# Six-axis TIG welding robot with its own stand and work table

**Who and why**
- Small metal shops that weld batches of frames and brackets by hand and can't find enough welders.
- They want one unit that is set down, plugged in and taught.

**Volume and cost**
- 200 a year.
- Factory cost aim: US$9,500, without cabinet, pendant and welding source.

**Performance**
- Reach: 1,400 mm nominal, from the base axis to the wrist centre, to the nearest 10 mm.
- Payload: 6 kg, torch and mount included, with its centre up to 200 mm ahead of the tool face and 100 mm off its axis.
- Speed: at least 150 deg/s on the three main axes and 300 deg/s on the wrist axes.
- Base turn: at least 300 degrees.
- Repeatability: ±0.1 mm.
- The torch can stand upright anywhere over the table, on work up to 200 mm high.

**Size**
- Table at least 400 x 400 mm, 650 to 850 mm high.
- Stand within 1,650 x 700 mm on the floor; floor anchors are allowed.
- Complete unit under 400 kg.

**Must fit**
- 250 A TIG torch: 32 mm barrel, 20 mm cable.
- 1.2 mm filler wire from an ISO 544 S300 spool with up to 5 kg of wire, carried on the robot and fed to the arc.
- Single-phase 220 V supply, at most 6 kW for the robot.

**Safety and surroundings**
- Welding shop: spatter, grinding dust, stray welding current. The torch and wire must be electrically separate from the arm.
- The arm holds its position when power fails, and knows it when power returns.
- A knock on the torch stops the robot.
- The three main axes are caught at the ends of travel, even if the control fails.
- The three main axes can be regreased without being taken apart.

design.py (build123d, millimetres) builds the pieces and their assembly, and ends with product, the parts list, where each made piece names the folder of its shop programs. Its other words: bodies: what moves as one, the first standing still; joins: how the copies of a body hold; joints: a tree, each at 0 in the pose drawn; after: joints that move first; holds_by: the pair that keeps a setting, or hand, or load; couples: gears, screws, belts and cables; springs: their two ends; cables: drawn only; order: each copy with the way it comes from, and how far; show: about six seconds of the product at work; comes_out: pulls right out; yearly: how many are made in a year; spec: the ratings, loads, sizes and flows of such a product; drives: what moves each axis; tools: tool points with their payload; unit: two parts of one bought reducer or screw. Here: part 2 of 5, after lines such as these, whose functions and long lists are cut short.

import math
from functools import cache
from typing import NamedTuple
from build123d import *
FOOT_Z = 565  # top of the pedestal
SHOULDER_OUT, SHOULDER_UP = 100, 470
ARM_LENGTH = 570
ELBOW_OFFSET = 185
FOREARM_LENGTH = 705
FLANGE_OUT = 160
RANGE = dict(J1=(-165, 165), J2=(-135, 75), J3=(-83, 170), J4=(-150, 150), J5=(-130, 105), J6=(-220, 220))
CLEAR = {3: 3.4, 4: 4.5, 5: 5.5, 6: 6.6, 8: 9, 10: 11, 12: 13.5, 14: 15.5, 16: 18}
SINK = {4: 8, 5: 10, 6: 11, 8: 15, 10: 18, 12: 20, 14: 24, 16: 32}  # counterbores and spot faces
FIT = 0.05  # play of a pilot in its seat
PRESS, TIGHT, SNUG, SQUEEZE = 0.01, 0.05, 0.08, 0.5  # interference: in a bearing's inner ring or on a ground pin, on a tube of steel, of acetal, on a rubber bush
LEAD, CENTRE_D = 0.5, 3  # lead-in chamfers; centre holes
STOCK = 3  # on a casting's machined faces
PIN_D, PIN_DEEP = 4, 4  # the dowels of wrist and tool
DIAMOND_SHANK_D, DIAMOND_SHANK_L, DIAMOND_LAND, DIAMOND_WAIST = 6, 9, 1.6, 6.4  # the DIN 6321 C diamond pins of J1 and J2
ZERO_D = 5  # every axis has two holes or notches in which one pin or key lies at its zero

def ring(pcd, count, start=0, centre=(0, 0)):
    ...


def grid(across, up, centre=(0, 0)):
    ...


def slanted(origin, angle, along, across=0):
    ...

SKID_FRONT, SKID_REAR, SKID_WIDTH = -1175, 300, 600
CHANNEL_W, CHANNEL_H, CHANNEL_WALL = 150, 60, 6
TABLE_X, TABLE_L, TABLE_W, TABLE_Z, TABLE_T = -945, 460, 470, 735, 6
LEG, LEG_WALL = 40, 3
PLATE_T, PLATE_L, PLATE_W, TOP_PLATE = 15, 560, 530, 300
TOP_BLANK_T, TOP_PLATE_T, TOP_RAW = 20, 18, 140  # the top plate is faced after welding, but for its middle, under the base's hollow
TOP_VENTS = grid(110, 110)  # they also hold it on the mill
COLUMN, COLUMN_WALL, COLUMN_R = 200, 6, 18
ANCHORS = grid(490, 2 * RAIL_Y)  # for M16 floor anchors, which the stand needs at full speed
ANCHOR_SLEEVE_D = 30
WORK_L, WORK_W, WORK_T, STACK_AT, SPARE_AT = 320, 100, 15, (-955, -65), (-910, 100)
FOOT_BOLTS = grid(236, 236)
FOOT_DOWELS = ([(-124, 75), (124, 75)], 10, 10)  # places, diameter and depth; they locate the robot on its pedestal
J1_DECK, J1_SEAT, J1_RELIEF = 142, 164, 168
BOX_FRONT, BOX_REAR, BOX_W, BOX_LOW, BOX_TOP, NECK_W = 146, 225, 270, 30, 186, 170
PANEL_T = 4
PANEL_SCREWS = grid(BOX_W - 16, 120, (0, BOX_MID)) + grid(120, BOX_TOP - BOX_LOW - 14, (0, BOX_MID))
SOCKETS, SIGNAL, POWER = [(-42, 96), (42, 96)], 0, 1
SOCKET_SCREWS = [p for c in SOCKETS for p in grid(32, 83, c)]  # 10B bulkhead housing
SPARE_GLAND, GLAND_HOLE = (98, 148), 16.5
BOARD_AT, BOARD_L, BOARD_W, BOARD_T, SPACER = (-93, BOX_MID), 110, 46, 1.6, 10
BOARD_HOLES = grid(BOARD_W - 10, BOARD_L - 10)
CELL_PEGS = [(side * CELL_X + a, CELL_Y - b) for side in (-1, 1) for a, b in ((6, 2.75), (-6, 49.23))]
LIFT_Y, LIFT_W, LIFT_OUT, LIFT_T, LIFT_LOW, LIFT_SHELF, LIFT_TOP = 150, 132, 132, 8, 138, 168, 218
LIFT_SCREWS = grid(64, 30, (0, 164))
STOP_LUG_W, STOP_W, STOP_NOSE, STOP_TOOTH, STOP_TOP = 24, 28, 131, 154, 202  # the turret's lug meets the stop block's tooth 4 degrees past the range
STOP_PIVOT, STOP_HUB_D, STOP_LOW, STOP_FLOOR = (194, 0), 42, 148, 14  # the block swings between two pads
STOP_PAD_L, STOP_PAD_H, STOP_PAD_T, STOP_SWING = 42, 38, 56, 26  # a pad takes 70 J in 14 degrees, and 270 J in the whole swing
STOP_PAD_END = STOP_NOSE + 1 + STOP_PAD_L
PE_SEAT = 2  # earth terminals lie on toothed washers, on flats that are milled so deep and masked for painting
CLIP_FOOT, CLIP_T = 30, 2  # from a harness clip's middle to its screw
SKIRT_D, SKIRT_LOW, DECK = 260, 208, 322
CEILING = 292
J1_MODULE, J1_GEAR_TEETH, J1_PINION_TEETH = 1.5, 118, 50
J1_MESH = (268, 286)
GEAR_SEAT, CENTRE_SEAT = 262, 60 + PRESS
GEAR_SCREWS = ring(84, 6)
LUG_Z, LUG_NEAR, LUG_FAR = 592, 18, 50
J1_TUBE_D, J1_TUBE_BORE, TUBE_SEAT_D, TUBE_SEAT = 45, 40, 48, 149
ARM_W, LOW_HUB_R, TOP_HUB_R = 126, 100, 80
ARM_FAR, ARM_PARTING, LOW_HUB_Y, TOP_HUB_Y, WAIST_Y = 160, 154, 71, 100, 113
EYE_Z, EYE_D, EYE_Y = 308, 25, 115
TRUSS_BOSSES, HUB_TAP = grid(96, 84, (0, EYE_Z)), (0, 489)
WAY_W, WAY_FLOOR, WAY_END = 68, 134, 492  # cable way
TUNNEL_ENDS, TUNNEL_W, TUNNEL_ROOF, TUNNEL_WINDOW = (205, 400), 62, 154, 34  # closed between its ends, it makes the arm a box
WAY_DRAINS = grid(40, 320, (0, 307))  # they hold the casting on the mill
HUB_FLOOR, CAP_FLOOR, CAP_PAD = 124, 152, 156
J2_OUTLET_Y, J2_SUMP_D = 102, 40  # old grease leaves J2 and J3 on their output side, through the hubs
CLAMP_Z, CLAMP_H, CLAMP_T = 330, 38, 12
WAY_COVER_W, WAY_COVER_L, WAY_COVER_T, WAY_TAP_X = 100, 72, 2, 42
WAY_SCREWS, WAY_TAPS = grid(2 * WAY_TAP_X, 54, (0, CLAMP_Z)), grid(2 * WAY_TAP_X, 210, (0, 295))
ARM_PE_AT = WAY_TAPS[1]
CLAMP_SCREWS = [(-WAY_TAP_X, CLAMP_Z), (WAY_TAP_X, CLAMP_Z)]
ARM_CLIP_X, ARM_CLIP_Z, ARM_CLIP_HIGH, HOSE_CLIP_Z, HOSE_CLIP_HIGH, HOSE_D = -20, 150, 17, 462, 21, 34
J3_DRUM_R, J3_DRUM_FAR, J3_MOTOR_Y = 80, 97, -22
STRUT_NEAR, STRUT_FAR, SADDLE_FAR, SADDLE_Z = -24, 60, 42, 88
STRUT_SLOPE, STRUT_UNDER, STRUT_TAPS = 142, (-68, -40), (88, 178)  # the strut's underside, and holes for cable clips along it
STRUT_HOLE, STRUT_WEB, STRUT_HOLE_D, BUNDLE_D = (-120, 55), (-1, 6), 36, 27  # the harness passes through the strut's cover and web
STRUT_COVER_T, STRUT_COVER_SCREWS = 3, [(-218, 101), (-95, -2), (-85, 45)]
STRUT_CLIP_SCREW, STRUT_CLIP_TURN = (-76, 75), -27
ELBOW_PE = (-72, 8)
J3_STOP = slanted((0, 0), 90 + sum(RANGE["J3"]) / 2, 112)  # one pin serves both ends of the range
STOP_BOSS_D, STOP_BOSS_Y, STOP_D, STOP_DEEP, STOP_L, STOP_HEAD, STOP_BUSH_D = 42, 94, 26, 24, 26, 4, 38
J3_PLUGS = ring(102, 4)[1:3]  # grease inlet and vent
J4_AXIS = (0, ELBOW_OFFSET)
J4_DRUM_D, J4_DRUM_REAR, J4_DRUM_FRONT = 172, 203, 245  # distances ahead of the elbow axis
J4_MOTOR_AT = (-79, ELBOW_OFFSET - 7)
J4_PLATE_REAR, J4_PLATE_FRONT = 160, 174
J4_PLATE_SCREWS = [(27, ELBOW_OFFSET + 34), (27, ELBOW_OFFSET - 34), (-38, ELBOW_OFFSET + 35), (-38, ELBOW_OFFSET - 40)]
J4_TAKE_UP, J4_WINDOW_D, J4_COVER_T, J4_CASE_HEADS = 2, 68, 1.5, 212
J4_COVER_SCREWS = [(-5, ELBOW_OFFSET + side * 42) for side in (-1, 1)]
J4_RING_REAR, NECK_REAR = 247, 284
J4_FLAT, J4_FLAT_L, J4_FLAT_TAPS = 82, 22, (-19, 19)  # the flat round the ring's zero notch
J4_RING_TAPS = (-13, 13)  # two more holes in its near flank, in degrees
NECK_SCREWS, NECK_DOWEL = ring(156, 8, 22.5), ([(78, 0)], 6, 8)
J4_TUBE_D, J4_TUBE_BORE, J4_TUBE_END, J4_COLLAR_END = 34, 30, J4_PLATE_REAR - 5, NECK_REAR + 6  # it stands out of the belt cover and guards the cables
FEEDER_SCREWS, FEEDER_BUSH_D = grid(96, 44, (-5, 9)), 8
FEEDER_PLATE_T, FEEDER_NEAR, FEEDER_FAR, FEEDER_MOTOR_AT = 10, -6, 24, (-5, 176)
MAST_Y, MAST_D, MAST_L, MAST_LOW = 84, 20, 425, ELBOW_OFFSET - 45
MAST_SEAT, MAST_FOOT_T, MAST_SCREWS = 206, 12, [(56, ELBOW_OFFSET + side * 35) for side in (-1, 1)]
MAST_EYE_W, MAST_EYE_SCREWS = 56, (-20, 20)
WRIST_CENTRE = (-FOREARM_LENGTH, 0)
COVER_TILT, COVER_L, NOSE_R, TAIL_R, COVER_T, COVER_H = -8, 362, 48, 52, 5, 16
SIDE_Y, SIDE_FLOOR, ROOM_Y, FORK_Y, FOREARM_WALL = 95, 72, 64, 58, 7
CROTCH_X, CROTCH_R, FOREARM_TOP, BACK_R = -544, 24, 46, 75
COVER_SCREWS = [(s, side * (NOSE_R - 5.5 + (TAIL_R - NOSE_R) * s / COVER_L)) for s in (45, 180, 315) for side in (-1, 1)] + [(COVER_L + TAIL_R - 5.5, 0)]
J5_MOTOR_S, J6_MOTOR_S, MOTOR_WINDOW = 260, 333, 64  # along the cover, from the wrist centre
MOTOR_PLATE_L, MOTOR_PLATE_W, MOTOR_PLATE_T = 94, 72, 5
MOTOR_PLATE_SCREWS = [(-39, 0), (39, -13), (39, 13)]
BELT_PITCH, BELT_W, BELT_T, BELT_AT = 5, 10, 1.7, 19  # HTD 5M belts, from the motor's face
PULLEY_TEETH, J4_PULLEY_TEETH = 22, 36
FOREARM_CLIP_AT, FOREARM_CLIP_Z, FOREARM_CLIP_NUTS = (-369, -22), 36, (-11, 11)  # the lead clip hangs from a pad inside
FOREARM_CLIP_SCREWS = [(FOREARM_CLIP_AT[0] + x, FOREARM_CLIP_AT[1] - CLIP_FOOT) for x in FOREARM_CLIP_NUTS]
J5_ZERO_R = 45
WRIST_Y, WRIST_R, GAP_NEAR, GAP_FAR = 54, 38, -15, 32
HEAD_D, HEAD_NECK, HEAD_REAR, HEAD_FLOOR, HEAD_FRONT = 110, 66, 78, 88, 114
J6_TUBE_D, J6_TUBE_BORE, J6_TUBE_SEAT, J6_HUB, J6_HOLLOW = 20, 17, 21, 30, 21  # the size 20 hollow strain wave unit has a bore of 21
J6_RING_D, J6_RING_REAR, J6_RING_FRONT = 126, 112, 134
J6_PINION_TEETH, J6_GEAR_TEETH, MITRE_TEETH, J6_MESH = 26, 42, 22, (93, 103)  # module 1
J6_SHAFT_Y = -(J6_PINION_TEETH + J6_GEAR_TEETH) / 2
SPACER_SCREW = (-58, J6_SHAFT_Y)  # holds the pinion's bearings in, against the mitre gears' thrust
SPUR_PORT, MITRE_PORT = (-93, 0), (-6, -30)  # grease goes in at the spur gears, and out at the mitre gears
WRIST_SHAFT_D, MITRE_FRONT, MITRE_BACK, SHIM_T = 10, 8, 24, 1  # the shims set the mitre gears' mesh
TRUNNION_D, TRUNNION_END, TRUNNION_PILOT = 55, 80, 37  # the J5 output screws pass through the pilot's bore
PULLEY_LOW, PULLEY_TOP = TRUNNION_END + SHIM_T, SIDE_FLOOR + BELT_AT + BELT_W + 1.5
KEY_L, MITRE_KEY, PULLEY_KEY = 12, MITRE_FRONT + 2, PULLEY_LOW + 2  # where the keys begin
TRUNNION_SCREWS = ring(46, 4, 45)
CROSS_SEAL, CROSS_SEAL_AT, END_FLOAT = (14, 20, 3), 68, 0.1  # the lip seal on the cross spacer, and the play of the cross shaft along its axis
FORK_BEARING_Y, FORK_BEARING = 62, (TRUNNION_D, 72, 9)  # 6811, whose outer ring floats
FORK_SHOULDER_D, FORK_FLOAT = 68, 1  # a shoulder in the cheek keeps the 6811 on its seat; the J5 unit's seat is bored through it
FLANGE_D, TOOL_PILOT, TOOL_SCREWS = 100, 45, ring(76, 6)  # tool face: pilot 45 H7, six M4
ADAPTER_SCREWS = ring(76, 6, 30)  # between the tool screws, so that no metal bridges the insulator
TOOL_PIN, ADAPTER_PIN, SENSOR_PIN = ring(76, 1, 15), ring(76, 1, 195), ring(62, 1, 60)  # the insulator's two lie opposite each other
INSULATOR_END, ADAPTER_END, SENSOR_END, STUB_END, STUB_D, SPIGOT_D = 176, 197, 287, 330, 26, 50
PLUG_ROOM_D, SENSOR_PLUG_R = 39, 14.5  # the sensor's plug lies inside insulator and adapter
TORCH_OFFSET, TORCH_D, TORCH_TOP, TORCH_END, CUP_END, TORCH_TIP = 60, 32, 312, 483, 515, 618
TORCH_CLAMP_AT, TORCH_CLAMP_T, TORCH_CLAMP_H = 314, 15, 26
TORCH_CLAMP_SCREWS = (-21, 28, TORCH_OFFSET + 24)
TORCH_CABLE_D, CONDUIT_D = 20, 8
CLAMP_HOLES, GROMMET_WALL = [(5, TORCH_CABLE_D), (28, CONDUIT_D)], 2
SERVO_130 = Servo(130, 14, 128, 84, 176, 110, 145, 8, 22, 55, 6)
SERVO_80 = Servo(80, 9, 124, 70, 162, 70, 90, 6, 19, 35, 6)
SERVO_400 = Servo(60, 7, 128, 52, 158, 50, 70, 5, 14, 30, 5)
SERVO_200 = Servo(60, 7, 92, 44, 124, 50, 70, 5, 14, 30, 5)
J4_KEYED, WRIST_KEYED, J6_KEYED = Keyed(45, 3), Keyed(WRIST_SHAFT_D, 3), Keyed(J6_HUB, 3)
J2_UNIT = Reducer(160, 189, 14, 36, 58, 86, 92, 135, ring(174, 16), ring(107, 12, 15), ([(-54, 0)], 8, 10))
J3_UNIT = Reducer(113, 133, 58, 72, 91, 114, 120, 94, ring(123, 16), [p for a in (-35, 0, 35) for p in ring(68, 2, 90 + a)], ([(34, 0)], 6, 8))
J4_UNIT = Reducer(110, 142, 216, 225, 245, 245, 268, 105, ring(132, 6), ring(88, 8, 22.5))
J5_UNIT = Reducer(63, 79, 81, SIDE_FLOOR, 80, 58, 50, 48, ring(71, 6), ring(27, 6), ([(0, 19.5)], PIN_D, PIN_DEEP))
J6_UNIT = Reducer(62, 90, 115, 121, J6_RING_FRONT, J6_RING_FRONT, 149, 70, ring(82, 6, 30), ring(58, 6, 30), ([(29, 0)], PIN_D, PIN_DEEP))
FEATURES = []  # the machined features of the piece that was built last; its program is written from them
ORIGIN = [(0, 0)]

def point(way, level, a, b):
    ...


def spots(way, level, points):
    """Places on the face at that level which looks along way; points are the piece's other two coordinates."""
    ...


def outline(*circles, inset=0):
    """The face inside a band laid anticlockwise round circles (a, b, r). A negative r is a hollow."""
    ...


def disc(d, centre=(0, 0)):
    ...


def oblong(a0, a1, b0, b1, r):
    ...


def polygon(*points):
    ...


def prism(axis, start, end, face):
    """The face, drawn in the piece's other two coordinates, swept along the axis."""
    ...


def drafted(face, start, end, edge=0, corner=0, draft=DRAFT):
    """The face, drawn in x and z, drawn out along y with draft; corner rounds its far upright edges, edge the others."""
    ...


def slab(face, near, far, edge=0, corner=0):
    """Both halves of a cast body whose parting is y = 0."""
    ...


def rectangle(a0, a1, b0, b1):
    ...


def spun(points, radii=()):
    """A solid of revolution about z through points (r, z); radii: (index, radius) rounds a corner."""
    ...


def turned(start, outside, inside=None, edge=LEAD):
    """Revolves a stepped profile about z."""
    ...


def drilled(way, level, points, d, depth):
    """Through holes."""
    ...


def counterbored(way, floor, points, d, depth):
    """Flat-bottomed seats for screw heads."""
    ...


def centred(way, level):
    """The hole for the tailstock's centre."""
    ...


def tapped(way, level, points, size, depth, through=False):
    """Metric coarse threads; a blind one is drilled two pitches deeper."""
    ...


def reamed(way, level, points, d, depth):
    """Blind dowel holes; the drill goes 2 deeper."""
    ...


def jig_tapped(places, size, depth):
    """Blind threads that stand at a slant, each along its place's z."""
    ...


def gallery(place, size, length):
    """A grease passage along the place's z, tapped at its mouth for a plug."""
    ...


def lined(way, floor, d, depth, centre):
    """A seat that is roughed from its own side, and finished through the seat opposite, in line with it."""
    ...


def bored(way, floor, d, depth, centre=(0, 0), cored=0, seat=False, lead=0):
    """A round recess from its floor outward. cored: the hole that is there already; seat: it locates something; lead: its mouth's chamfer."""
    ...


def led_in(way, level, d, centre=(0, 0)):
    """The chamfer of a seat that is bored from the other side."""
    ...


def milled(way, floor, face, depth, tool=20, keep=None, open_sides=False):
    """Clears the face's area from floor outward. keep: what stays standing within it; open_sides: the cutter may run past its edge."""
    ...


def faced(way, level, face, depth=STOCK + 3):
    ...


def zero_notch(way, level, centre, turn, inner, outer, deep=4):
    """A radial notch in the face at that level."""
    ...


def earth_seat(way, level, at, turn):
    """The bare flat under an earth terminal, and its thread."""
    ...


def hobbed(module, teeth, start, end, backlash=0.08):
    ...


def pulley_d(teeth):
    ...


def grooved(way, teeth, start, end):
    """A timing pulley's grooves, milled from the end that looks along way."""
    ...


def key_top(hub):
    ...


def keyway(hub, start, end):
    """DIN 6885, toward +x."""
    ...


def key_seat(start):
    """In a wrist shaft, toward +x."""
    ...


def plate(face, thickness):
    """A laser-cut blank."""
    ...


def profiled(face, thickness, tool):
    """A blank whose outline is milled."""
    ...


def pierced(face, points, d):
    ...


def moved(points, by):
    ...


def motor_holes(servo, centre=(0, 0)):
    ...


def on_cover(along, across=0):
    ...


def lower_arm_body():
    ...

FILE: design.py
def lower_arm_room():
    """The cable way and the recesses of the smooth side."""
    with BuildPart() as room:
        add(drafted(disc(160), ARM_FAR + 10, HUB_FLOOR, 6, draft=3))
        r, (low, high) = WAY_W / 2 + 1, TUNNEL_ENDS
        add([drafted(outline((0, a, r), (0, b, r)), ARM_FAR + 10, WAY_FLOOR, 5, draft=3) for a, b in ((0, low - r), (high + r, WAY_END - WAY_W / 2))])
        add(prism("Z", low - r, high + r, oblong(-TUNNEL_W / 2, TUNNEL_W / 2, WAY_FLOOR, TUNNEL_ROOF, 6)))
        add(drafted(disc(TUNNEL_WINDOW, (0, CLAMP_Z)), ARM_FAR + 10, TUNNEL_ROOF - 4, draft=3))  # holds the core, under the cover
        add(drafted(oblong(-50, 50, 62, 132, 16), ARM_FAR + 10, 100, 6, draft=3))
        add(drafted(outline((0, ARM_LENGTH, TOP_HUB_R - 12), (0, WAY_END - WAY_W / 2, WAY_W / 2 + 3)), ARM_FAR + 10, CAP_FLOOR, 4, draft=3))
        add(drafted(oblong(-40, 40, ARM_LENGTH - 15, ARM_LENGTH + 15, 5), CAP_FLOOR - 1, CAP_PAD, 1.5, draft=5), mode=Mode.SUBTRACT)  # pad between the screws
    return room.solid()


J2_OUTLET, J3_OUTLET = spots("+X", LOW_HUB_R, [(J2_OUTLET_Y, 0)])[0], spots("+Y", CAP_PAD - 2, [(0, ARM_LENGTH)])[0]


def make_lower_arm():
    top = (0, ARM_LENGTH)
    with BuildPart() as arm:
        add(lower_arm_body())
        add(lower_arm_room(), mode=Mode.SUBTRACT)
        for unit, centre, y, r, shank in ((J2_UNIT, (0, 0), LOW_HUB_Y, LOW_HUB_R, DIAMOND_SHANK_D), (J3_UNIT, top, TOP_HUB_Y, TOP_HUB_R, J3_UNIT.dowel[1])):
            milled("-Y", y, disc(2 * r + 56, centre), STOCK + 1)
            bored("-Y", unit.nose + 2, unit.pilot + 6, unit.nose + 2 - y, centre)
            bored("-Y", unit.face, unit.output, unit.face - unit.nose - 2, centre, seat=True, lead=LEAD)
            drilled("-Y", unit.face, moved(unit.output_screws, centre), CLEAR[10], 33)
            reamed("-Y", unit.face, moved(unit.dowel[0], centre), shank, unit.dowel[2])
        drilled("-Y", WAIST_Y, [(0, EYE_Z)], EYE_D, WAY_FLOOR - WAIST_Y)
        reamed("-Y", LOW_HUB_Y, [(0, LUG_Z - SHOULDER_UP)], ZERO_D, 10)
        zero_notch("-Y", TOP_HUB_Y, top, 0, TOP_HUB_R - 9, TOP_HUB_R + 4)
        counterbored("-Y", TOP_HUB_Y + 2, [HUB_TAP], 14, 3)
        tapped("-Y", TOP_HUB_Y + 2, [HUB_TAP], 5, 10)
        drilled("+Y", WAY_FLOOR, WAY_DRAINS, 6, WAY_FLOOR - 116)
        counterbored("+Y", HUB_FLOOR - 4, J2_UNIT.output_screws, SINK[10], 5)
        counterbored("+Y", CAP_FLOOR - 12, moved(J3_UNIT.output_screws, top), SINK[10], 13)
        tapped("+Y", ARM_FAR, WAY_SCREWS + [p for p in WAY_TAPS if p != ARM_PE_AT] + CLAMP_SCREWS, 5, 12)
        earth_seat("+Y", ARM_FAR - PE_SEAT, ARM_PE_AT, 180)
        tapped("+Y", ARM_FAR, [(ARM_CLIP_X - CLIP_FOOT, z) for z in (ARM_CLIP_Z, HOSE_CLIP_Z)], 6, 12)
        tapped("+Y", CAP_PAD, ring(58, 2, 0, top), 5, 10)
        counterbored("+Y", CAP_PAD - 2, [top], 14, 2)
        bored("-Y", J2_OUTLET_Y + 6, J2_SUMP_D, J2_OUTLET_Y + 6 - J2_UNIT.face)
        gallery(J2_OUTLET, 10, LOW_HUB_R - J2_SUMP_D / 2 + 2)
        gallery(J3_OUTLET, 8, CAP_PAD - J3_UNIT.face)
    return arm.part


ALONG_ARM = Plane((0, 0, 0), x_dir=(0, 1, 0), z_dir=(-1, 0, 0)).location  # lays a turned piece's z along the forearm
FAR, NEAR = Rot(-90, 0, 0), Rot(90, 0, 0)  # lay it along +y and -y


def belt_case(inset=0):
    return outline((*J4_AXIS, 50), (*J4_MOTOR_AT, 41), inset=inset)


def mast_foot_outline(inset=0):
    y, z = J4_AXIS
    return outline((y + 51, z - 39, 13), (y + 88, z - 39, 13), (y + 88, z + 39, 13), (y + 51, z + 39, 13), (y, z, -51), inset=inset)


def elbow_body():
    r = J4_DRUM_D / 2
    with BuildPart() as body:
        add(Pos(0, 0, ELBOW_OFFSET) * ALONG_ARM * spun([(0, J4_DRUM_REAR - 2), (r, J4_DRUM_REAR - 2), (r, J4_DRUM_FRONT + 6), (0, J4_DRUM_FRONT + 6)], [(1, 10)]))
        add(slab(rectangle(-J4_DRUM_FRONT - 5, -J4_DRUM_REAR + 1, 0, 400), -100, 100), mode=Mode.INTERSECT)
        add(prism("X", -J4_DRUM_REAR - 30, -J4_PLATE_FRONT + 6, belt_case()) & slab(rectangle(-J4_DRUM_REAR - 14, -J4_PLATE_FRONT + 5, 0, 400), -130, 100))
        fillet(body.edges(Select.NEW), 5)
        strut = outline((0, 0, J3_DRUM_R + 2), (58, SADDLE_Z - 11, 14), (-108, SADDLE_Z + 63, -60), (-226, 105, 18), (-127, -71, -60))
        add(slab(strut, STRUT_NEAR - 1, STRUT_FAR, 7))
        add(drafted(oblong(-60, 120, 10, 130, 16), STRUT_FAR + 2, SADDLE_FAR, 5, draft=4), mode=Mode.SUBTRACT)
        add(drafted(disc(2 * J3_DRUM_R), 0, J3_DRUM_FAR + STOCK, 3))
        pocket = outline((-104, 68, 11), (-190, 90, 9), (-102, 16, 10))
        add([drafted(pocket, STRUT_NEAR - 2, -3, 4, draft=3), drafted(pocket, STRUT_FAR + 1, 8, 4, draft=3)], mode=Mode.SUBTRACT)
        add(drafted(disc(STOP_BOSS_D + 4, J3_STOP), 0, STOP_BOSS_Y + 2, 2))
        for turn in (0, -90):  # lightening slots beside the motor
            add(drafted(Rot(0, 0, turn) * outline((54, -30, 6), (59, 0, 11), (54, 30, 6)), STRUT_NEAR - 2, -5, 2, draft=4), mode=Mode.SUBTRACT)
    return body.solid()


def elbow_rooms():
    j3 = FAR * spun([(0, -55), (32, -55), (32, -2), (56, 6), (60, J3_UNIT.rear - 16), (53, J3_UNIT.rear - 8), (53, J3_UNIT.seat + 3), (65, J3_UNIT.seat + 3), (65, J3_DRUM_FAR + 30), (0, J3_DRUM_FAR + 30)], [(3, 6), (4, 6)])
    j4 = spun([(0, J4_PLATE_FRONT - 35), (28, J4_PLATE_FRONT - 35), (28, J4_UNIT.rear + 1), (52, J4_UNIT.rear + 1), (52, J4_UNIT.seat + 3), (68, J4_UNIT.seat + 3), (68, J4_DRUM_FRONT + 35), (0, J4_DRUM_FRONT + 35)])
    return [j3, Pos(0, 0, ELBOW_OFFSET) * ALONG_ARM * j4]


def make_elbow_housing():
    with BuildPart() as elbow:
        add(elbow_body())
        add(elbow_rooms(), mode=Mode.SUBTRACT)
        milled("+Y", J3_DRUM_FAR, disc(2 * J3_DRUM_R + 4), STOCK + 1, open_sides=True)
        bored("+Y", J3_UNIT.seat, J3_UNIT.flange + 3, J3_DRUM_FAR - J3_UNIT.seat, cored=106)
        bored("+Y", J3_UNIT.rear - 2, J3_UNIT.pilot, J3_UNIT.seat - J3_UNIT.rear + 2, cored=106, seat=True, lead=1)
        tapped("+Y", J3_UNIT.seat, J3_UNIT.case_screws, 5, 13)
        zero_notch("+Y", J3_DRUM_FAR, (0, 0), 0, J3_DRUM_R - 9, J3_DRUM_R + 4)
        bored("+Y", STOP_BOSS_Y, STOP_BOSS_D + 4, 3, J3_STOP)
        bored("+Y", STOP_BOSS_Y - STOP_DEEP, STOP_D, STOP_DEEP, J3_STOP, seat=True, lead=LEAD)
        tapped("+Y", STOP_BOSS_Y - STOP_DEEP, [J3_STOP], 10, 18)
        bored("+Y", STRUT_WEB[1], STRUT_HOLE_D + 10, 5, STRUT_HOLE)
        tapped("+Y", STRUT_FAR, STRUT_COVER_SCREWS, 5, 12)
        milled("-Y", J3_MOTOR_Y, oblong(-45, 45, -45, 45, 6.5), STOCK + 1, tool=12)
        bored("+Y", J3_MOTOR_Y - 0.5, SERVO_80.pilot, 1.5 - J3_MOTOR_Y, cored=64, seat=True)  # in line with the reducer's seat
        led_in("-Y", J3_MOTOR_Y, SERVO_80.pilot)
        tapped("-Y", J3_MOTOR_Y, motor_holes(SERVO_80), 6, 14)
        tapped("-Y", STRUT_NEAR - 1, J3_PLUGS, 8, 31, through=True)
        bored("-Y", STRUT_WEB[0], STRUT_HOLE_D + 10, 5, STRUT_HOLE)
        bored("-Y", STRUT_WEB[1] + 2, STRUT_HOLE_D, STRUT_WEB[1] + 2 - STRUT_WEB[0], STRUT_HOLE)
        earth_seat("-Y", STRUT_NEAR - 1 + PE_SEAT, ELBOW_PE, 90)
        tapped("-Y", STRUT_NEAR - 1, [STRUT_CLIP_SCREW], 6, 12)
        faced("-X", -J4_DRUM_FRONT, disc(J4_DRUM_D + 4, J4_AXIS))
        bored("-X", -J4_UNIT.seat, J4_UNIT.flange + 1, J4_DRUM_FRONT - J4_UNIT.seat, J4_AXIS, cored=104)
        bored("-X", -J4_UNIT.rear + 2, J4_UNIT.pilot, J4_UNIT.seat - J4_UNIT.rear + 2, J4_AXIS, cored=56, seat=True, lead=LEAD)
        bored("-X", -J4_DRUM_REAR, 64, J4_UNIT.rear - 2 - J4_DRUM_REAR, J4_AXIS, cored=56)
        drilled("-X", -J4_UNIT.seat, moved(J4_UNIT.case_screws, J4_AXIS), CLEAR[5], J4_UNIT.seat - J4_DRUM_REAR)
        zero_notch("-X", -J4_DRUM_FRONT, J4_AXIS, 90, J4_DRUM_D / 2 - 9, J4_DRUM_D / 2 + 4)
        faced("+X", -J4_PLATE_FRONT, belt_case(-2))
        milled("+X", -J4_DRUM_REAR, belt_case(14), J4_DRUM_REAR - J4_PLATE_FRONT)
        counterbored("+X", -J4_CASE_HEADS, moved(J4_UNIT.case_screws, J4_AXIS), SINK[5], 12)
        milled("+X", -MAST_SEAT, mast_foot_outline(), 10)
        tapped("+X", -MAST_SEAT, MAST_SCREWS, 8, J4_UNIT.seat - MAST_SEAT, through=True)
        tapped("+X", -J4_PLATE_FRONT, J4_PLATE_SCREWS, 5, 13)
        milled("+Z", SADDLE_Z, oblong(-108, 100, STRUT_NEAR - 12, SADDLE_FAR + 4, 10.5), 18)
        tapped("+Z", SADDLE_Z, FEEDER_SCREWS, 6, 14)
        under = point("Y", 0, *slanted((0, 0), STRUT_SLOPE + 90, 1))
        jig_tapped([Plane(point("Y", 4, *slanted(STRUT_UNDER, STRUT_SLOPE, along, 1.5)), z_dir=under).location for along in STRUT_TAPS], 5, 8.5)
    return elbow.part


def cover_outline(inset=0):
    return outline((0, 0, NOSE_R), (COVER_L, 0, TAIL_R), inset=inset)


def forearm_side(inset=0):
    top = FOREARM_TOP
    return outline((*WRIST_CENTRE, NOSE_R + 5), (-465, -2, 102), (*on_cover(COVER_L), TAIL_R + 5), (-NECK_REAR - 22, top - 14, 16), (-585, top + 295, -300), inset=inset)


def fork_slot(inset=0):
    x = -FOREARM_LENGTH
    return outline((x - 90, -FORK_Y + 10, 10), (x + 84, -FORK_Y + 40, 40), (CROTCH_X, 0, CROTCH_R), (x + 84, FORK_Y - 40, 40), (x - 90, FORK_Y - 10, 10), inset=inset)


def forearm_body():
    r = J4_DRUM_D / 2
    back = outline((-SIDE_Y, -120, 10), (SIDE_Y, -120, 10), (SIDE_Y + 4 - BACK_R, TAIL_R - 10, BACK_R), (0, 170, 10), (BACK_R - SIDE_Y - 4, TAIL_R - 10, BACK_R))
    with BuildPart() as body:
        add(slab(forearm_side(), -SIDE_Y - 2, SIDE_Y + 2, 6))
        add(Pos(*WRIST_CENTRE[:1]) * Rot(0, -COVER_TILT, 0) * prism("X", -80, 460, back), mode=Mode.INTERSECT)  # the flanks round in above the covers
        neck = ALONG_ARM * spun([(0, NECK_REAR - 6), (r, NECK_REAR - 6), (r, NECK_REAR + 22), (FOREARM_TOP - 8, NECK_REAR + 30), (0, NECK_REAR + 30)], [(2, 6)])
        add(neck & slab(rectangle(-400, -NECK_REAR + 5, -150, 150), -100, 100))
        recess = Pos(*WRIST_CENTRE) * Rot(0, 0, COVER_TILT) * cover_outline(10.5)
        add([drafted(recess, side * (SIDE_Y + 3), side * (SIDE_FLOOR + 2), 3, draft=2) for side in (-1, 1)], mode=Mode.SUBTRACT)
    return body.solid()

def forearm_room():
    with BuildPart() as room:
        add(prism("Y", -ROOM_Y, ROOM_Y, forearm_side(FOREARM_WALL + 1)))
        add(prism("Z", -150, 150, oblong(-580, -NECK_REAR - 22, -ROOM_Y + 0.1, ROOM_Y - 0.1, 8) - fork_slot(-FOREARM_WALL)), mode=Mode.INTERSECT)
        add(prism("Z", -150, 150, fork_slot()))
        add(prism("X", CROTCH_X, CROTCH_X + 45, disc(34, (0, 4))))  # the wire conduit passes here
        add(Pos(-FOREARM_LENGTH, 0, 0) * Rot(0, RANGE["J5"][0], 0) * ALONG_ARM * prism("Z", J6_RING_REAR - 5, FLANGE_OUT + 20, disc(J6_RING_D + 5)))  # clears the J6 ring at full bend
        add(prism("X", -NECK_REAR - 30, -NECK_REAR + 40, disc(54)))
        add(prism("Z", FOREARM_CLIP_Z, FOREARM_TOP, Pos(*FOREARM_CLIP_AT) * oblong(-23, 23, -CLIP_FOOT - 20, 8, 6)), mode=Mode.SUBTRACT)  # pad for the lead clip
    return room.solid()


def on_motor_plate(along):
    return Pos(*on_cover(along)) * Rot(0, 0, COVER_TILT)


def make_forearm():
    with BuildPart() as forearm:
        add(forearm_body())
        add(forearm_room(), mode=Mode.SUBTRACT)
        faced("+X", -NECK_REAR, disc(J4_DRUM_D + 4))
        bored("+X", -J4_COLLAR_END - 0.3, 64, J4_COLLAR_END + 0.3 - NECK_REAR, cored=54, seat=True, lead=LEAD)
        tapped("+X", -NECK_REAR, NECK_SCREWS, 5, 13)
        reamed("+X", -NECK_REAR, *NECK_DOWEL)
        for way, side, along in (("+Y", 1, J5_MOTOR_S), ("-Y", -1, J6_MOTOR_S)):
            faced(way, side * SIDE_Y, forearm_side(), 3)
            tapped(way, side * SIDE_Y, [on_cover(*p) for p in COVER_SCREWS], 4, 10)
            w, l, half = MOTOR_PLATE_W / 2 + 1, MOTOR_PLATE_L / 2 + 2, MOTOR_WINDOW / 2
            milled(way, side * SIDE_FLOOR, on_motor_plate(along) * oblong(-l, l, -w, w, 14), SIDE_Y - SIDE_FLOOR, tool=16)
            milled(way, side * (ROOM_Y - 1), on_motor_plate(along) * oblong(-half, half, -half, half, 6.5), SIDE_FLOOR - ROOM_Y + 1, tool=12)
            tapped(way, side * SIDE_FLOOR, [on_cover(along + a, b) for a, b in MOTOR_PLATE_SCREWS], 4, SIDE_FLOOR - ROOM_Y + 0.1, through=True)
            bored(way, side * SIDE_FLOOR, J5_UNIT.flange + 2, SIDE_Y - SIDE_FLOOR, WRIST_CENTRE)
        bored("+Y", FORK_Y - 1, J5_UNIT.pilot - 0.4, SIDE_FLOOR - FORK_Y + 1, WRIST_CENTRE)
        led_in("+Y", SIDE_FLOOR, J5_UNIT.pilot, WRIST_CENTRE)
        reamed("+Y", SIDE_Y, moved([(-J5_ZERO_R, 0)], WRIST_CENTRE), ZERO_D, SIDE_Y - FORK_Y + 1)
        tapped("+Y", SIDE_FLOOR, moved(J5_UNIT.case_screws, WRIST_CENTRE), 4, 10)
        shoulder = FORK_BEARING_Y - FORK_FLOAT
        bored("-Y", -shoulder, FORK_BEARING[1], SIDE_FLOOR - shoulder, WRIST_CENTRE, seat=True, lead=LEAD)
        bored("-Y", -FORK_Y + 1, FORK_SHOULDER_D, shoulder - FORK_Y + 1, WRIST_CENTRE)
        lined("-Y", SIDE_FLOOR + 1, J5_UNIT.pilot, SIDE_FLOOR - FORK_Y + 2, WRIST_CENTRE)
        counterbored("+Z", FOREARM_TOP - 2, FOREARM_CLIP_SCREWS, SINK[4], 4)
        drilled("+Z", FOREARM_TOP - 2, FOREARM_CLIP_SCREWS, CLEAR[4], FOREARM_TOP - 2 - FOREARM_CLIP_Z)
    return forearm.part


def side_cover_body():
    """Its joint face is y = 0."""
    with BuildPart() as body:
        add(slab(cover_outline(), -COVER_T, 2, 1.5))
        add(drafted(cover_outline(10.5), -COVER_T + 1, -COVER_H, 5, draft=14))
        fillet(body.faces().filter_by(Plane.XZ).group_by(Axis.Y)[1][0].inner_wires()[0].edges(), 2)
    return body.solid()


def side_cover_room():
    return drafted(cover_outline(13), 3, -COVER_H + 4, 3, draft=12)


def make_side_cover():
    with BuildPart() as cover:
        add(side_cover_body())
        add(side_cover_room(), mode=Mode.SUBTRACT)
        faced("+Y", 0, cover_outline(-2), 3)
        drilled("+Y", 0, COVER_SCREWS, CLEAR[4], COVER_T + 1)
    return cover.part


# ================================================================ stand
def channel(length):
    """Lies along x, its back on top."""
    w, t = CHANNEL_W / 2, CHANNEL_WALL
    section = polygon((-w, -CHANNEL_H), (t - w, -CHANNEL_H), (t - w, -t), (w - t, -t), (w - t, -CHANNEL_H), (w, -CHANNEL_H), (w, 0), (-w, 0))
    FEATURES.append(dict(kind="saw", axis="X", section=dict(type="channel", w=CHANNEL_W, h=CHANNEL_H, wall=t), length=length))
    extrude(Plane.YZ * section, length, dir=(1, 0, 0))


def box_tube(w, h, wall, r, length):
    FEATURES.append(dict(kind="saw", axis="Z", section=dict(type="box", w=w, h=h, wall=wall, r=r), length=length))
    with BuildSketch() as section:
        RectangleRounded(w, h, r)
        RectangleRounded(w - 2 * wall, h - 2 * wall, r - wall, mode=Mode.SUBTRACT)
    extrude(section.sketch, length)


def make_skid_rail():
    with BuildPart() as rail:
        channel(SKID_REAR - SKID_FRONT)
        drilled("+Z", 0, [(x - SKID_FRONT, 0) for x, _ in ANCHORS[:2]], CLEAR[16], CHANNEL_WALL)
    return rail.part


def make_anchor_sleeve():
    """It fills the channel under an anchor hole, so that the anchor draws the stand tight to the floor."""
    high, wall = CHANNEL_H - CHANNEL_WALL, (ANCHOR_SLEEVE_D - CLEAR[16]) / 2
    with BuildPart() as sleeve:
        FEATURES.append(dict(kind="saw", axis="Z", section=dict(type="tube", d=ANCHOR_SLEEVE_D, wall=wall), length=high))
        extrude(pierced(disc(ANCHOR_SLEEVE_D), ORIGIN, CLEAR[16]), high, dir=(0, 0, 1))
    return sleeve.part


def make_skid_cross_member():
    with BuildPart() as member:
        channel(SKID_WIDTH - 2 * CHANNEL_W)
    return member.part


def make_table_leg():
    with BuildPart() as leg:
        box_tube(LEG, LEG, LEG_WALL, 5, TABLE_Z - TABLE_T - CHANNEL_H)
        drilled("+X", LEG / 2, [(0, 30)], 4, LEG_WALL)  # vent for welding
    return leg.part


def make_table_top():
    with BuildPart() as top:
        plate(oblong(-TABLE_L / 2, TABLE_L / 2, -TABLE_W / 2, TABLE_W / 2, 5), TABLE_T)
    return top.part


def make_foot_plate():
    with BuildPart() as foot:
        plate(oblong(-PLATE_L / 2, PLATE_L / 2, -PLATE_W / 2, PLATE_W / 2, 10), PLATE_T)
        drilled("+Z", PLATE_T, ANCHORS, CLEAR[16], PLATE_T)
    return foot.part


def make_column():
    with BuildPart() as column:
        box_tube(COLUMN, COLUMN, COLUMN_WALL, COLUMN_R, FOOT_Z - CHANNEL_H - PLATE_T - TOP_PLATE_T)
    return column.part


def make_top_plate():
    with BuildPart() as top:
        face = oblong(-TOP_PLATE / 2, TOP_PLATE / 2, -TOP_PLATE / 2, TOP_PLATE / 2, 4)
        plate(face, TOP_BLANK_T)
        drilled("+Z", TOP_BLANK_T, TOP_VENTS, 6, TOP_BLANK_T)
        milled("+Z", TOP_PLATE_T, face, TOP_BLANK_T - TOP_PLATE_T, keep=polygon(*grid(TOP_RAW, TOP_RAW)), open_sides=True)
        tapped("+Z", TOP_PLATE_T, FOOT_BOLTS, 16, TOP_PLATE_T, through=True)
        reamed("+Z", TOP_PLATE_T, *FOOT_DOWELS)
    return top.part


def make_work_bar():
    with BuildPart() as bar:
        Box(WORK_L, WORK_W, WORK_T, align=(Align.CENTER, Align.CENTER, Align.MIN))
        chamfer(bar.edges().filter_by(Axis.X), 2)
    return bar.part


# ================================================================ on the base
def make_connector_plate():
    """Drawn in the base's y and z."""
    with BuildPart() as panel:
        face = oblong(-BOX_W / 2, BOX_W / 2, BOX_LOW, BOX_TOP, 6).cut(*(oblong(y - 17.5, y + 17.5, z - 33, z + 33, 2) for y, z in SOCKETS))
        plate(pierced(pierced(face, PANEL_SCREWS, CLEAR[5]), [SPARE_GLAND], GLAND_HOLE), PANEL_T)
        tapped("+Z", PANEL_T, SOCKET_SCREWS, 4, PANEL_T, through=True)
        drilled("+Z", PANEL_T, moved(BOARD_HOLES, BOARD_AT), 4.2, PANEL_T)  # self-clinching spacers
    return panel.part


def make_battery_board():
    with BuildPart() as board:
        extrude(pierced(pierced(rectangle(-BOARD_W / 2, BOARD_W / 2, -BOARD_L / 2, BOARD_L / 2), BOARD_HOLES, 3.2), CELL_PEGS, 2.64), BOARD_T)
    return board.part


def make_lifting_back():
    """Drawn in the base's x and z."""
    with BuildPart() as back:
        plate(pierced(oblong(-LIFT_W / 2, LIFT_W / 2, LIFT_LOW, LIFT_TOP, 4), LIFT_SCREWS, CLEAR[8]), LIFT_T)
    return back.part


def make_lifting_shelf():
    w = LIFT_W / 2
    with BuildPart() as shelf:
        face = rectangle(-w, w, 0, LIFT_OUT)
        plate(pierced(face.fillet_2d(10, face.vertices().group_by(Axis.Y)[-1]), [(0, LIFT_OUT - 35), (0, LIFT_OUT - 80)], 12), LIFT_T)
    return shelf.part


def make_lifting_gusset():
    high = LIFT_TOP - LIFT_SHELF
    with BuildPart() as gusset:
        plate(polygon((0, 0), (LIFT_OUT - 10, 0), (LIFT_OUT - 10, 4), (4, high - 2), (0, high - 2)), LIFT_T)
    return gusset.part


def make_stop_block():
    """The turret's lug strikes its tooth, and swings it about the stop sleeve into one of the pads."""
    w, high, hub = STOP_W / 2, STOP_TOP - STOP_LOW, STOP_L - 0.2
    flank = [(STOP_NOSE + 3, 3 - w, 3), (STOP_PAD_END, -w - 6.5, -6.5)]
    with BuildPart() as block:
        profiled(outline(*flank, (*STOP_PIVOT, STOP_HUB_D / 2), *((x, -y, r) for x, y, r in flank[::-1])), high, 12)
        milled("+Z", STOP_PAD_H, oblong(STOP_TOOTH, STOP_PIVOT[0] + 32, -32, 32, 10.5), high - STOP_PAD_H)
        bored("+Z", hub, STOP_D + 7, STOP_PAD_H - hub, STOP_PIVOT)
        bored("+Z", 0, STOP_D, hub, STOP_PIVOT, seat=True, lead=LEAD)
    return block.part


# ================================================================ J1 to J3
def make_j1_cable_tube():
    with BuildPart() as tube:
        turned(TUBE_SEAT, [(TUBE_SEAT_D + TIGHT, J1_SEAT), (J1_TUBE_D, DECK - 2)], [(J1_TUBE_BORE, DECK - 2)])
    return tube.part


def make_centre_gear():
    low, high = J1_MESH
    with BuildPart() as gear:
        turned(GEAR_SEAT - 3, [(104, low), (J1_MODULE * (J1_GEAR_TEETH + 2), high), (66, CEILING), (CENTRE_SEAT, CEILING + 10)], [(64, GEAR_SEAT + 3), (50, CEILING + 10)])
        counterbored("+Z", high - 12, GEAR_SCREWS, SINK[6], 12)
        drilled("+Z", high - 12, GEAR_SCREWS, CLEAR[6], high - 9 - GEAR_SEAT)
        hobbed(J1_MODULE, J1_GEAR_TEETH, low, high)
    return gear.part


def make_j1_pinion():
    low, high = J1_MESH
    with BuildPart() as pinion:
        turned(low - 1, [(J1_MODULE * (J1_PINION_TEETH + 2), high + 1), (44, high + 18)], [(SERVO_130.shaft, high + 18)])
        keyway(SERVO_130, low - 1, high + 18)
        tapped("+X", 22, [(0, high + 10)], 6, 22 - key_top(SERVO_130), through=True)
        hobbed(J1_MODULE, J1_PINION_TEETH, low - 1, high + 1)
    return pinion.part


def make_stop_sleeve():
    with BuildPart() as sleeve:
        turned(-STOP_DEEP, [(STOP_D - FIT, STOP_L), (STOP_D + 6, STOP_L + STOP_HEAD)], [(CLEAR[10], STOP_L + STOP_HEAD)])
    return sleeve.part


def make_way_cover():
    """Drawn in the lower arm's x and z."""
    with BuildPart() as cover:
        plate(pierced(oblong(-WAY_COVER_W / 2, WAY_COVER_W / 2, CLAMP_Z - WAY_COVER_L / 2, CLAMP_Z + WAY_COVER_L / 2, 5), WAY_SCREWS + CLAMP_SCREWS, CLEAR[5]), WAY_COVER_T)
    return cover.part


def clamp_half(width, holes):
    """One half of a split clamp, from y = 0 to its split; holes: (x, the cable's diameter)."""
    face = oblong(-width / 2, width / 2, 0, CLAMP_H, 3) & rectangle(-width, width, 0, CLAMP_H / 2)
    plate(face.cut(*(disc(d + 2 * GROMMET_WALL, (x, CLAMP_H / 2)) for x, d in holes)).face(), CLAMP_T)


def make_hose_clamp():
    """Two of them close on the torch cable and the wire conduit; x across the arm, y out from it."""
    with BuildPart() as clamp:
        clamp_half(WAY_COVER_W, CLAMP_HOLES)
        drilled("+Y", CLAMP_H / 2, [(x, CLAMP_T / 2) for x, _ in CLAMP_SCREWS], CLEAR[5], CLAMP_H / 2)
    return clamp.part


# ================================================================ J4 and the elbow's fittings
def make_j4_ring():
    with BuildPart() as piece:
        turned(J4_RING_REAR, [(J4_DRUM_D, NECK_REAR), (64 - FIT, NECK_REAR + 3)], [(J4_UNIT.output, J4_UNIT.face), (J4_TUBE_D, NECK_REAR + 3)], 1)
        counterbored("+Z", J4_UNIT.face + 10, J4_UNIT.output_screws, SINK[5], NECK_REAR - J4_UNIT.face - 10)
        drilled("+Z", J4_UNIT.face + 10, J4_UNIT.output_screws, CLEAR[5], 10)
        reamed("+Z", NECK_REAR, *NECK_DOWEL)
        counterbored("-Z", NECK_REAR - 25, NECK_SCREWS, SINK[5], NECK_REAR - 25 - J4_RING_REAR)
        drilled("-Z", NECK_REAR - 25, NECK_SCREWS, CLEAR[5], 25)
        zero_notch("-Z", J4_RING_REAR, (0, 0), -90, J4_DRUM_D / 2 - 9, J4_DRUM_D / 2 + 4, 12)
        milled("-Y", -J4_FLAT, oblong(-40, 40, J4_RING_REAR - 12, J4_RING_REAR + J4_FLAT_L, 10.5), J4_DRUM_D / 2 - J4_FLAT + 0.5)
        tapped("-Y", -J4_FLAT, [(x, J4_RING_REAR + J4_FLAT_L / 2) for x in J4_FLAT_TAPS], 4, 8)
        jig_tapped([Rot(0, 0, turn) * spots("-X", -J4_DRUM_D / 2, [(0, J4_RING_REAR + J4_FLAT_L / 2)])[0] for turn in J4_RING_TAPS], 4, 8)
    return piece.part


def make_j4_cable_tube():
    with BuildPart() as tube:
        turned(J4_TUBE_END, [(J4_TUBE_D - 0.4, J4_UNIT.face), (J4_TUBE_D + SNUG, NECK_REAR + 3), (58, J4_COLLAR_END)], [(J4_TUBE_BORE, J4_COLLAR_END)], 0.3)  # the forearm traps its collar
    return tube.part


def make_j4_pulley():
    start = J4_PLATE_REAR + BELT_AT - 1.5
    with BuildPart() as pulley:
        turned(start, [(pulley_d(J4_PULLEY_TEETH), start + BELT_W + 3), (54, start + BELT_W + 13)], [(J4_KEYED.shaft, start + BELT_W + 13)], 0.3)
        keyway(J4_KEYED, start, start + BELT_W + 13)
        tapped("+Y", 27, [(0, start + BELT_W + 8)], 4, 5, through=True)
        grooved("-Z", J4_PULLEY_TEETH, start, start + BELT_W + 4)
    return pulley.part


def make_j4_motor_plate():
    """Drawn in the elbow's y and z. It slides on its slots to tension the belt, which is seen and reached through the window."""
    thick = J4_PLATE_FRONT - J4_PLATE_REAR
    with BuildPart() as piece:
        profiled(belt_case(), thick, 20)
        bored("+Z", 0, SERVO_400.pilot, thick, J4_MOTOR_AT, seat=True, lead=LEAD)
        bored("+Z", 0, J4_WINDOW_D, thick, J4_AXIS, lead=LEAD)
        for y, z in J4_PLATE_SCREWS:
            milled("+Z", -0.5, outline((y - J4_TAKE_UP, z, CLEAR[5] / 2), (y + J4_TAKE_UP, z, CLEAR[5] / 2)), thick + 0.5, tool=4)
        tapped("+Z", thick, motor_holes(SERVO_400, J4_MOTOR_AT), 5, thick, through=True)
        tapped("+Z", thick, J4_COVER_SCREWS, 4, 9)
    return piece.part


def make_j4_belt_cover():
    low, high = J4_COVER_SCREWS
    r = J4_WINDOW_D / 2 + 3
    with BuildPart() as cover:
        face = outline((*low, 5), (*J4_AXIS, r), (*high, 5), (*J4_AXIS, r))
        plate(pierced(pierced(face, [J4_AXIS], J4_TUBE_D + 8), J4_COVER_SCREWS, CLEAR[4]), J4_COVER_T)
    return cover.part


def make_strut_cover():
    """Drawn in the elbow's x and z. It closes the strut's pocket, and carries the hose's fitting."""
    corners = [(*screw, 8) for screw in STRUT_COVER_SCREWS]
    with BuildPart() as cover:
        face = outline(*corners, (*J3_STOP, -STOP_BOSS_D / 2 - 5), (-112, 79, 7))
        plate(pierced(pierced(face, [STRUT_HOLE], STRUT_HOLE_D + 0.5), STRUT_COVER_SCREWS, CLEAR[5]), STRUT_COVER_T)
    return cover.part


def make_mast_foot():
    """Drawn in the elbow's y and z; the mast is welded along it."""
    with BuildPart() as foot:
        plate(mast_foot_outline(2), MAST_FOOT_T)
        drilled("+Z", MAST_FOOT_T, MAST_SCREWS, CLEAR[8], MAST_FOOT_T)
    return foot.part


def make_mast():
    with BuildPart() as mast:
        FEATURES.append(dict(kind="saw", axis="Z", section=dict(type="round", d=MAST_D), length=MAST_L))
        Cylinder(MAST_D / 2, MAST_L, align=(Align.CENTER, Align.CENTER, Align.MIN))
    return mast.part


def make_mast_eye():
    with BuildPart() as eye:
        clamp_half(MAST_EYE_W, [(0, TORCH_CABLE_D)])
        tapped("+Y", CLAMP_H / 2, [(x, CLAMP_T / 2) for x in MAST_EYE_SCREWS], 5, 13)
    return eye.part


def make_mast_eye_cap():
    with BuildPart() as cap:
        clamp_half(MAST_EYE_W, [(0, TORCH_CABLE_D)])
        drilled("+Y", CLAMP_H / 2, [(x, CLAMP_T / 2) for x in MAST_EYE_SCREWS], CLEAR[5], CLAMP_H / 2)
    return cap.part


def feeder_foot():
    return outline(*((x, y, 10) for x, y in FEEDER_SCREWS))


def make_feeder_plate():
    """With the bushes round its screws, it insulates the wire feeder from the arm."""
    with BuildPart() as piece:
        profiled(feeder_foot(), FEEDER_PLATE_T, 20)
        drilled("+Z", FEEDER_PLATE_T, FEEDER_SCREWS, FEEDER_BUSH_D, FEEDER_PLATE_T)
    return piece.part


# ================================================================ J5, J6 and the torch mount
def make_wrist_motor_plate():
    with BuildPart() as piece:
        face = oblong(-MOTOR_PLATE_L / 2, MOTOR_PLATE_L / 2, -MOTOR_PLATE_W / 2, MOTOR_PLATE_W / 2, 14)
        plate(face.cut(*(outline((a - 1, b, 2.5), (a + 1, b, 2.5)) for a, b in MOTOR_PLATE_SCREWS)).face(), MOTOR_PLATE_T)
        bored("+Z", 0, SERVO_200.pilot, MOTOR_PLATE_T, seat=True)
        tapped("+Z", MOTOR_PLATE_T, motor_holes(SERVO_200), 5, MOTOR_PLATE_T, through=True)
    return piece.part


def make_wrist_pulley():
    start = PULLEY_TOP - BELT_W - 3
    with BuildPart() as pulley:
        turned(PULLEY_LOW, [(22, start), (pulley_d(PULLEY_TEETH), PULLEY_TOP)], [(WRIST_SHAFT_D, PULLEY_TOP)], 0.3)
        keyway(WRIST_KEYED, PULLEY_LOW, PULLEY_TOP)
        grooved("+Z", PULLEY_TEETH, start, PULLEY_TOP)
    return pulley.part


def wrist_side():
    """The cheeks' outline, which flares into the head."""
    r, front = HEAD_D / 2, -HEAD_FRONT
    face = polygon((WRIST_R, -WRIST_R), (WRIST_R, WRIST_R), (-HEAD_REAR, WRIST_R), (-HEAD_REAR, r + 4), (front - 4, r + 4), (front - 4, -r - 4), (-HEAD_REAR, -r - 4), (-HEAD_REAR, -WRIST_R))
    face = face.fillet_2d(WRIST_R - 0.5, face.vertices().group_by(Axis.X)[-1])
    return face.fillet_2d(10.5, [v for v in face.vertices() if abs(v.X + HEAD_REAR) < 0.1 and abs(v.Y) < r])


WRIST_PORTS = [Pos(*SPUR_PORT, HEAD_D / 2 - 1), Pos(*MITRE_PORT, WRIST_R)]


def make_wrist_housing():
    r, shaft = HEAD_D / 2, (J6_SHAFT_Y, 0)
    with BuildPart() as wrist:
        add(prism("Y", -WRIST_Y, WRIST_Y, rectangle(-HEAD_FRONT, WRIST_R, -r, r)))
        milled("-X", -HEAD_NECK, rectangle(-r - 3, r + 3, -r - 3, r + 3), HEAD_FRONT - HEAD_NECK, keep=disc(HEAD_D - 2 - FIT))
        bored("-X", -HEAD_FLOOR, 50, HEAD_FRONT - HEAD_FLOOR)  # gear room
        bored("-X", -HEAD_FLOOR, 32, HEAD_FRONT - HEAD_FLOOR, shaft)
        bored("-X", -HEAD_FLOOR + 4, 37, 4, seat=True)  # lip seal
        counterbored("-X", -HEAD_REAR + 7, ORIGIN, 31, HEAD_FLOOR - HEAD_REAR + 3)
        counterbored("-X", 0, [shaft], 24, HEAD_FLOOR)
        bored("-X", -MITRE_BACK, 26, HEAD_FLOOR - MITRE_BACK, shaft, cored=24, seat=True, lead=0.3)  # bearings 6000, whose outer rings slide in
        tapped("-X", -HEAD_FRONT, J6_UNIT.case_screws, 4, 13)
        for way, side in (("-Y", -1), ("+Y", 1)):
            milled(way, -0.5 * side, rectangle(-HEAD_REAR - 1, WRIST_R + 3, -r - 3, r + 3), WRIST_Y + 0.5, keep=wrist_side())
        bored("-Y", GAP_NEAR + 1, TRUNNION_PILOT, WRIST_Y + GAP_NEAR + 1, seat=True, lead=LEAD)
        tapped("-Y", -WRIST_Y, TRUNNION_SCREWS, 4, 11)
        bored("+Y", J5_UNIT.face, J5_UNIT.output, WRIST_Y - J5_UNIT.face, seat=True, lead=LEAD)
        drilled("+Y", J5_UNIT.face, J5_UNIT.output_screws, CLEAR[5], J5_UNIT.face - GAP_FAR)
        reamed("+Y", J5_UNIT.face, [(x, -z) for x, z in J5_UNIT.dowel[0]], PIN_D, PIN_DEEP)
        reamed("+Y", WRIST_Y, [(-J5_ZERO_R, 0)], ZERO_D, 8)
        tapped("+Z", WRIST_R, [SPACER_SCREW], 5, WRIST_R - 12, through=True)
        for port in WRIST_PORTS:
            gallery(port, 6, 31)
        for way, side in (("+Z", 1), ("-Z", -1)):  # the wire conduit's way
            milled(way, -0.5 * side, oblong(-HEAD_REAR, WRIST_R + 14, GAP_NEAR, GAP_FAR, 8.5), r + 0.5, tool=16)
    return wrist.part


def make_trunnion():
    bearing = FORK_BEARING_Y + FORK_BEARING[2]
    bores = [(22 + PRESS, WRIST_Y + 10), (18.5, CROSS_SEAL_AT), (CROSS_SEAL[1], TRUNNION_END - 6 - END_FLOAT), (22 + PRESS, TRUNNION_END)]  # bearings 6900, whose outer rings slide in
    with BuildPart() as piece:
        turned(WRIST_Y - 4, [(TRUNNION_PILOT - FIT, WRIST_Y), (TRUNNION_D - 0.4, FORK_BEARING_Y), (TRUNNION_D + PRESS, bearing), (TRUNNION_D + 4, TRUNNION_END)], bores, 0.3)
        drilled("+Z", TRUNNION_END, TRUNNION_SCREWS, CLEAR[4], TRUNNION_END - WRIST_Y)
    return piece.part


def make_cross_shaft():
    """One screw in its end clamps pulley, bearings, spacer and mitre gear against its head."""
    head, end = MITRE_FRONT - J6_SHAFT_Y, PULLEY_TOP - 0.5
    with BuildPart() as shaft:
        turned(head - 1.5, [(WRIST_SHAFT_D + 2, head), (WRIST_SHAFT_D + PRESS, end)], edge=0.3)
        key_seat(MITRE_KEY - J6_SHAFT_Y)
        key_seat(PULLEY_KEY)
        tapped("+Z", end, ORIGIN, 4, 11)
    return shaft.part


def make_cross_spacer():
    with BuildPart() as spacer:
        turned(WRIST_Y + 10, [(CROSS_SEAL[0], TRUNNION_END - 6)], [(WRIST_SHAFT_D + 0.2, TRUNNION_END - 6)], 0.3)
    return spacer.part

def make_j6_pinion_shaft():
    low, high = J6_MESH
    with BuildPart() as shaft:
        turned(MITRE_FRONT, [(WRIST_SHAFT_D + PRESS, HEAD_FLOOR), (14.5, low - 0.5), (J6_PINION_TEETH + 2, high + 0.5)], edge=0.3)
        centred("-Z", MITRE_FRONT)
        key_seat(MITRE_KEY)
        hobbed(1, J6_PINION_TEETH, low - 0.5, high + 0.5)
    return shaft.part


def make_bearing_spacer():
    with BuildPart() as spacer:
        turned(MITRE_BACK + 8, [(14, HEAD_FLOOR - 8)], [(WRIST_SHAFT_D + 0.2, HEAD_FLOOR - 8)], 0.3)
    return spacer.part


def make_outer_spacer():
    with BuildPart() as spacer:
        turned(MITRE_BACK + 8, [(26 - FIT, HEAD_FLOOR - 8)], [(20, HEAD_FLOOR - 8)], 0.3)
    return spacer.part


def make_j6_gear():
    low, high = J6_MESH
    with BuildPart() as gear:
        turned(low, [(J6_GEAR_TEETH + 2, high), (38.5, high + 10)], [(J6_HUB, high + 10)], 0.3)
        keyway(J6_KEYED, low, high + 10)
        tapped("+Y", 19.25, [(0, high + 5.5)], 4, 5, through=True)
        hobbed(1, J6_GEAR_TEETH, low, high)
    return gear.part


def make_j6_ring():
    with BuildPart() as piece:
        turned(J6_RING_REAR, [(J6_RING_D, J6_RING_FRONT)], [(HEAD_D - 2, HEAD_FRONT), (J6_UNIT.pilot, J6_UNIT.seat), (J6_UNIT.flange + 1, J6_RING_FRONT)], 1)
        drilled("+Z", J6_UNIT.seat, J6_UNIT.case_screws, CLEAR[4], J6_UNIT.seat - HEAD_FRONT)
        zero_notch("+Z", J6_RING_FRONT, (0, 0), -90, J6_UNIT.flange / 2 - 3, J6_RING_D / 2 + 4)
    return piece.part


def make_tool_flange():
    with BuildPart() as flange:
        turned(J6_RING_FRONT + 1, [(FLANGE_D, FLANGE_OUT - 10), (FLANGE_D - 10, FLANGE_OUT)], [(92, J6_RING_FRONT + 6), (J6_UNIT.output, J6_UNIT.face), (J6_TUBE_SEAT, FLANGE_OUT - 5), (TOOL_PILOT, FLANGE_OUT)])
        counterbored("+Z", FLANGE_OUT - 5, J6_UNIT.output_screws, SINK[4], 5)
        drilled("+Z", FLANGE_OUT - 5, J6_UNIT.output_screws, CLEAR[4], FLANGE_OUT - 5 - J6_UNIT.face)
        tapped("+Z", FLANGE_OUT, TOOL_SCREWS, 4, 9)
        reamed("+Z", FLANGE_OUT, TOOL_PIN, PIN_D, PIN_DEEP)
        reamed("-Z", J6_UNIT.face, *J6_UNIT.dowel)
        zero_notch("-Z", J6_RING_FRONT + 1, (0, 0), -90, J6_UNIT.flange / 2 - 3, FLANGE_D / 2 + 4)
    return flange.part


def make_j6_cable_tube():
    with BuildPart() as tube:
        turned(HEAD_REAR + 2, [(J6_TUBE_D, J6_UNIT.face), (J6_TUBE_SEAT + SNUG, FLANGE_OUT - 5), (28, FLANGE_OUT - 3.2)], [(J6_TUBE_BORE, FLANGE_OUT - 3.2)], 0.3)  # the insulator traps its collar
    return tube.part


def make_insulator():
    with BuildPart() as piece:
        turned(FLANGE_OUT - 3, [(TOOL_PILOT - 0.1, FLANGE_OUT), (88, INSULATOR_END)], [(22, FLANGE_OUT), (PLUG_ROOM_D, INSULATOR_END - 4), (TOOL_PILOT, INSULATOR_END)])
        counterbored("+Z", INSULATOR_END - 7, TOOL_SCREWS, SINK[4], 7)
        drilled("+Z", INSULATOR_END - 7, TOOL_SCREWS, CLEAR[4], INSULATOR_END - 7 - FLANGE_OUT)
        tapped("+Z", INSULATOR_END, ADAPTER_SCREWS, 4, 10.5)
        reamed("+Z", INSULATOR_END, ADAPTER_PIN, PIN_D, PIN_DEEP)
        reamed("-Z", FLANGE_OUT, TOOL_PIN, PIN_D, PIN_DEEP)
    return piece.part


def make_sensor_adapter():
    with BuildPart() as piece:
        turned(INSULATOR_END - 3, [(TOOL_PILOT - 0.1, INSULATOR_END), (90, ADAPTER_END)], [(PLUG_ROOM_D, ADAPTER_END - 15), (SPIGOT_D, ADAPTER_END)])
        counterbored("+Z", INSULATOR_END + 7, ADAPTER_SCREWS, SINK[4], ADAPTER_END - INSULATOR_END - 7)
        drilled("+Z", INSULATOR_END + 7, ADAPTER_SCREWS, CLEAR[4], 7)
        reamed("+Z", ADAPTER_END, SENSOR_PIN, PIN_D, PIN_DEEP)
        reamed("-Z", INSULATOR_END, ADAPTER_PIN, PIN_D, PIN_DEEP)
        for way, x in (("+X", 45), ("-X", -45)):
            tapped(way, x, [(0, ADAPTER_END - 8)], 6, 45 - SPIGOT_D / 2 + 1, through=True)
    return piece.part


def torch_clamp_half():
    """x from the wrist axis toward the torch, y away from the split."""
    a, b = TORCH_CLAMP_SCREWS[0] - 7, TORCH_CLAMP_SCREWS[-1] + 7
    face = oblong(a, b, 0.5, TORCH_CLAMP_H, 2).cut(disc(STUB_D), disc(TORCH_D, (TORCH_OFFSET, 0))).face()
    profiled(face, TORCH_CLAMP_T, 20)
    return [(x, TORCH_CLAMP_T / 2) for x in TORCH_CLAMP_SCREWS]


def make_torch_clamp():
    with BuildPart() as clamp:
        tapped("-Y", 0.5, torch_clamp_half(), 5, 12)
        reamed("-Y", STUB_D / 2 - 0.2, [(0, TORCH_CLAMP_T / 2)], PIN_D, TORCH_CLAMP_H - STUB_D / 2 + 1)  # its dowel sets the clamp's height and angle on the sensor
    return clamp.part
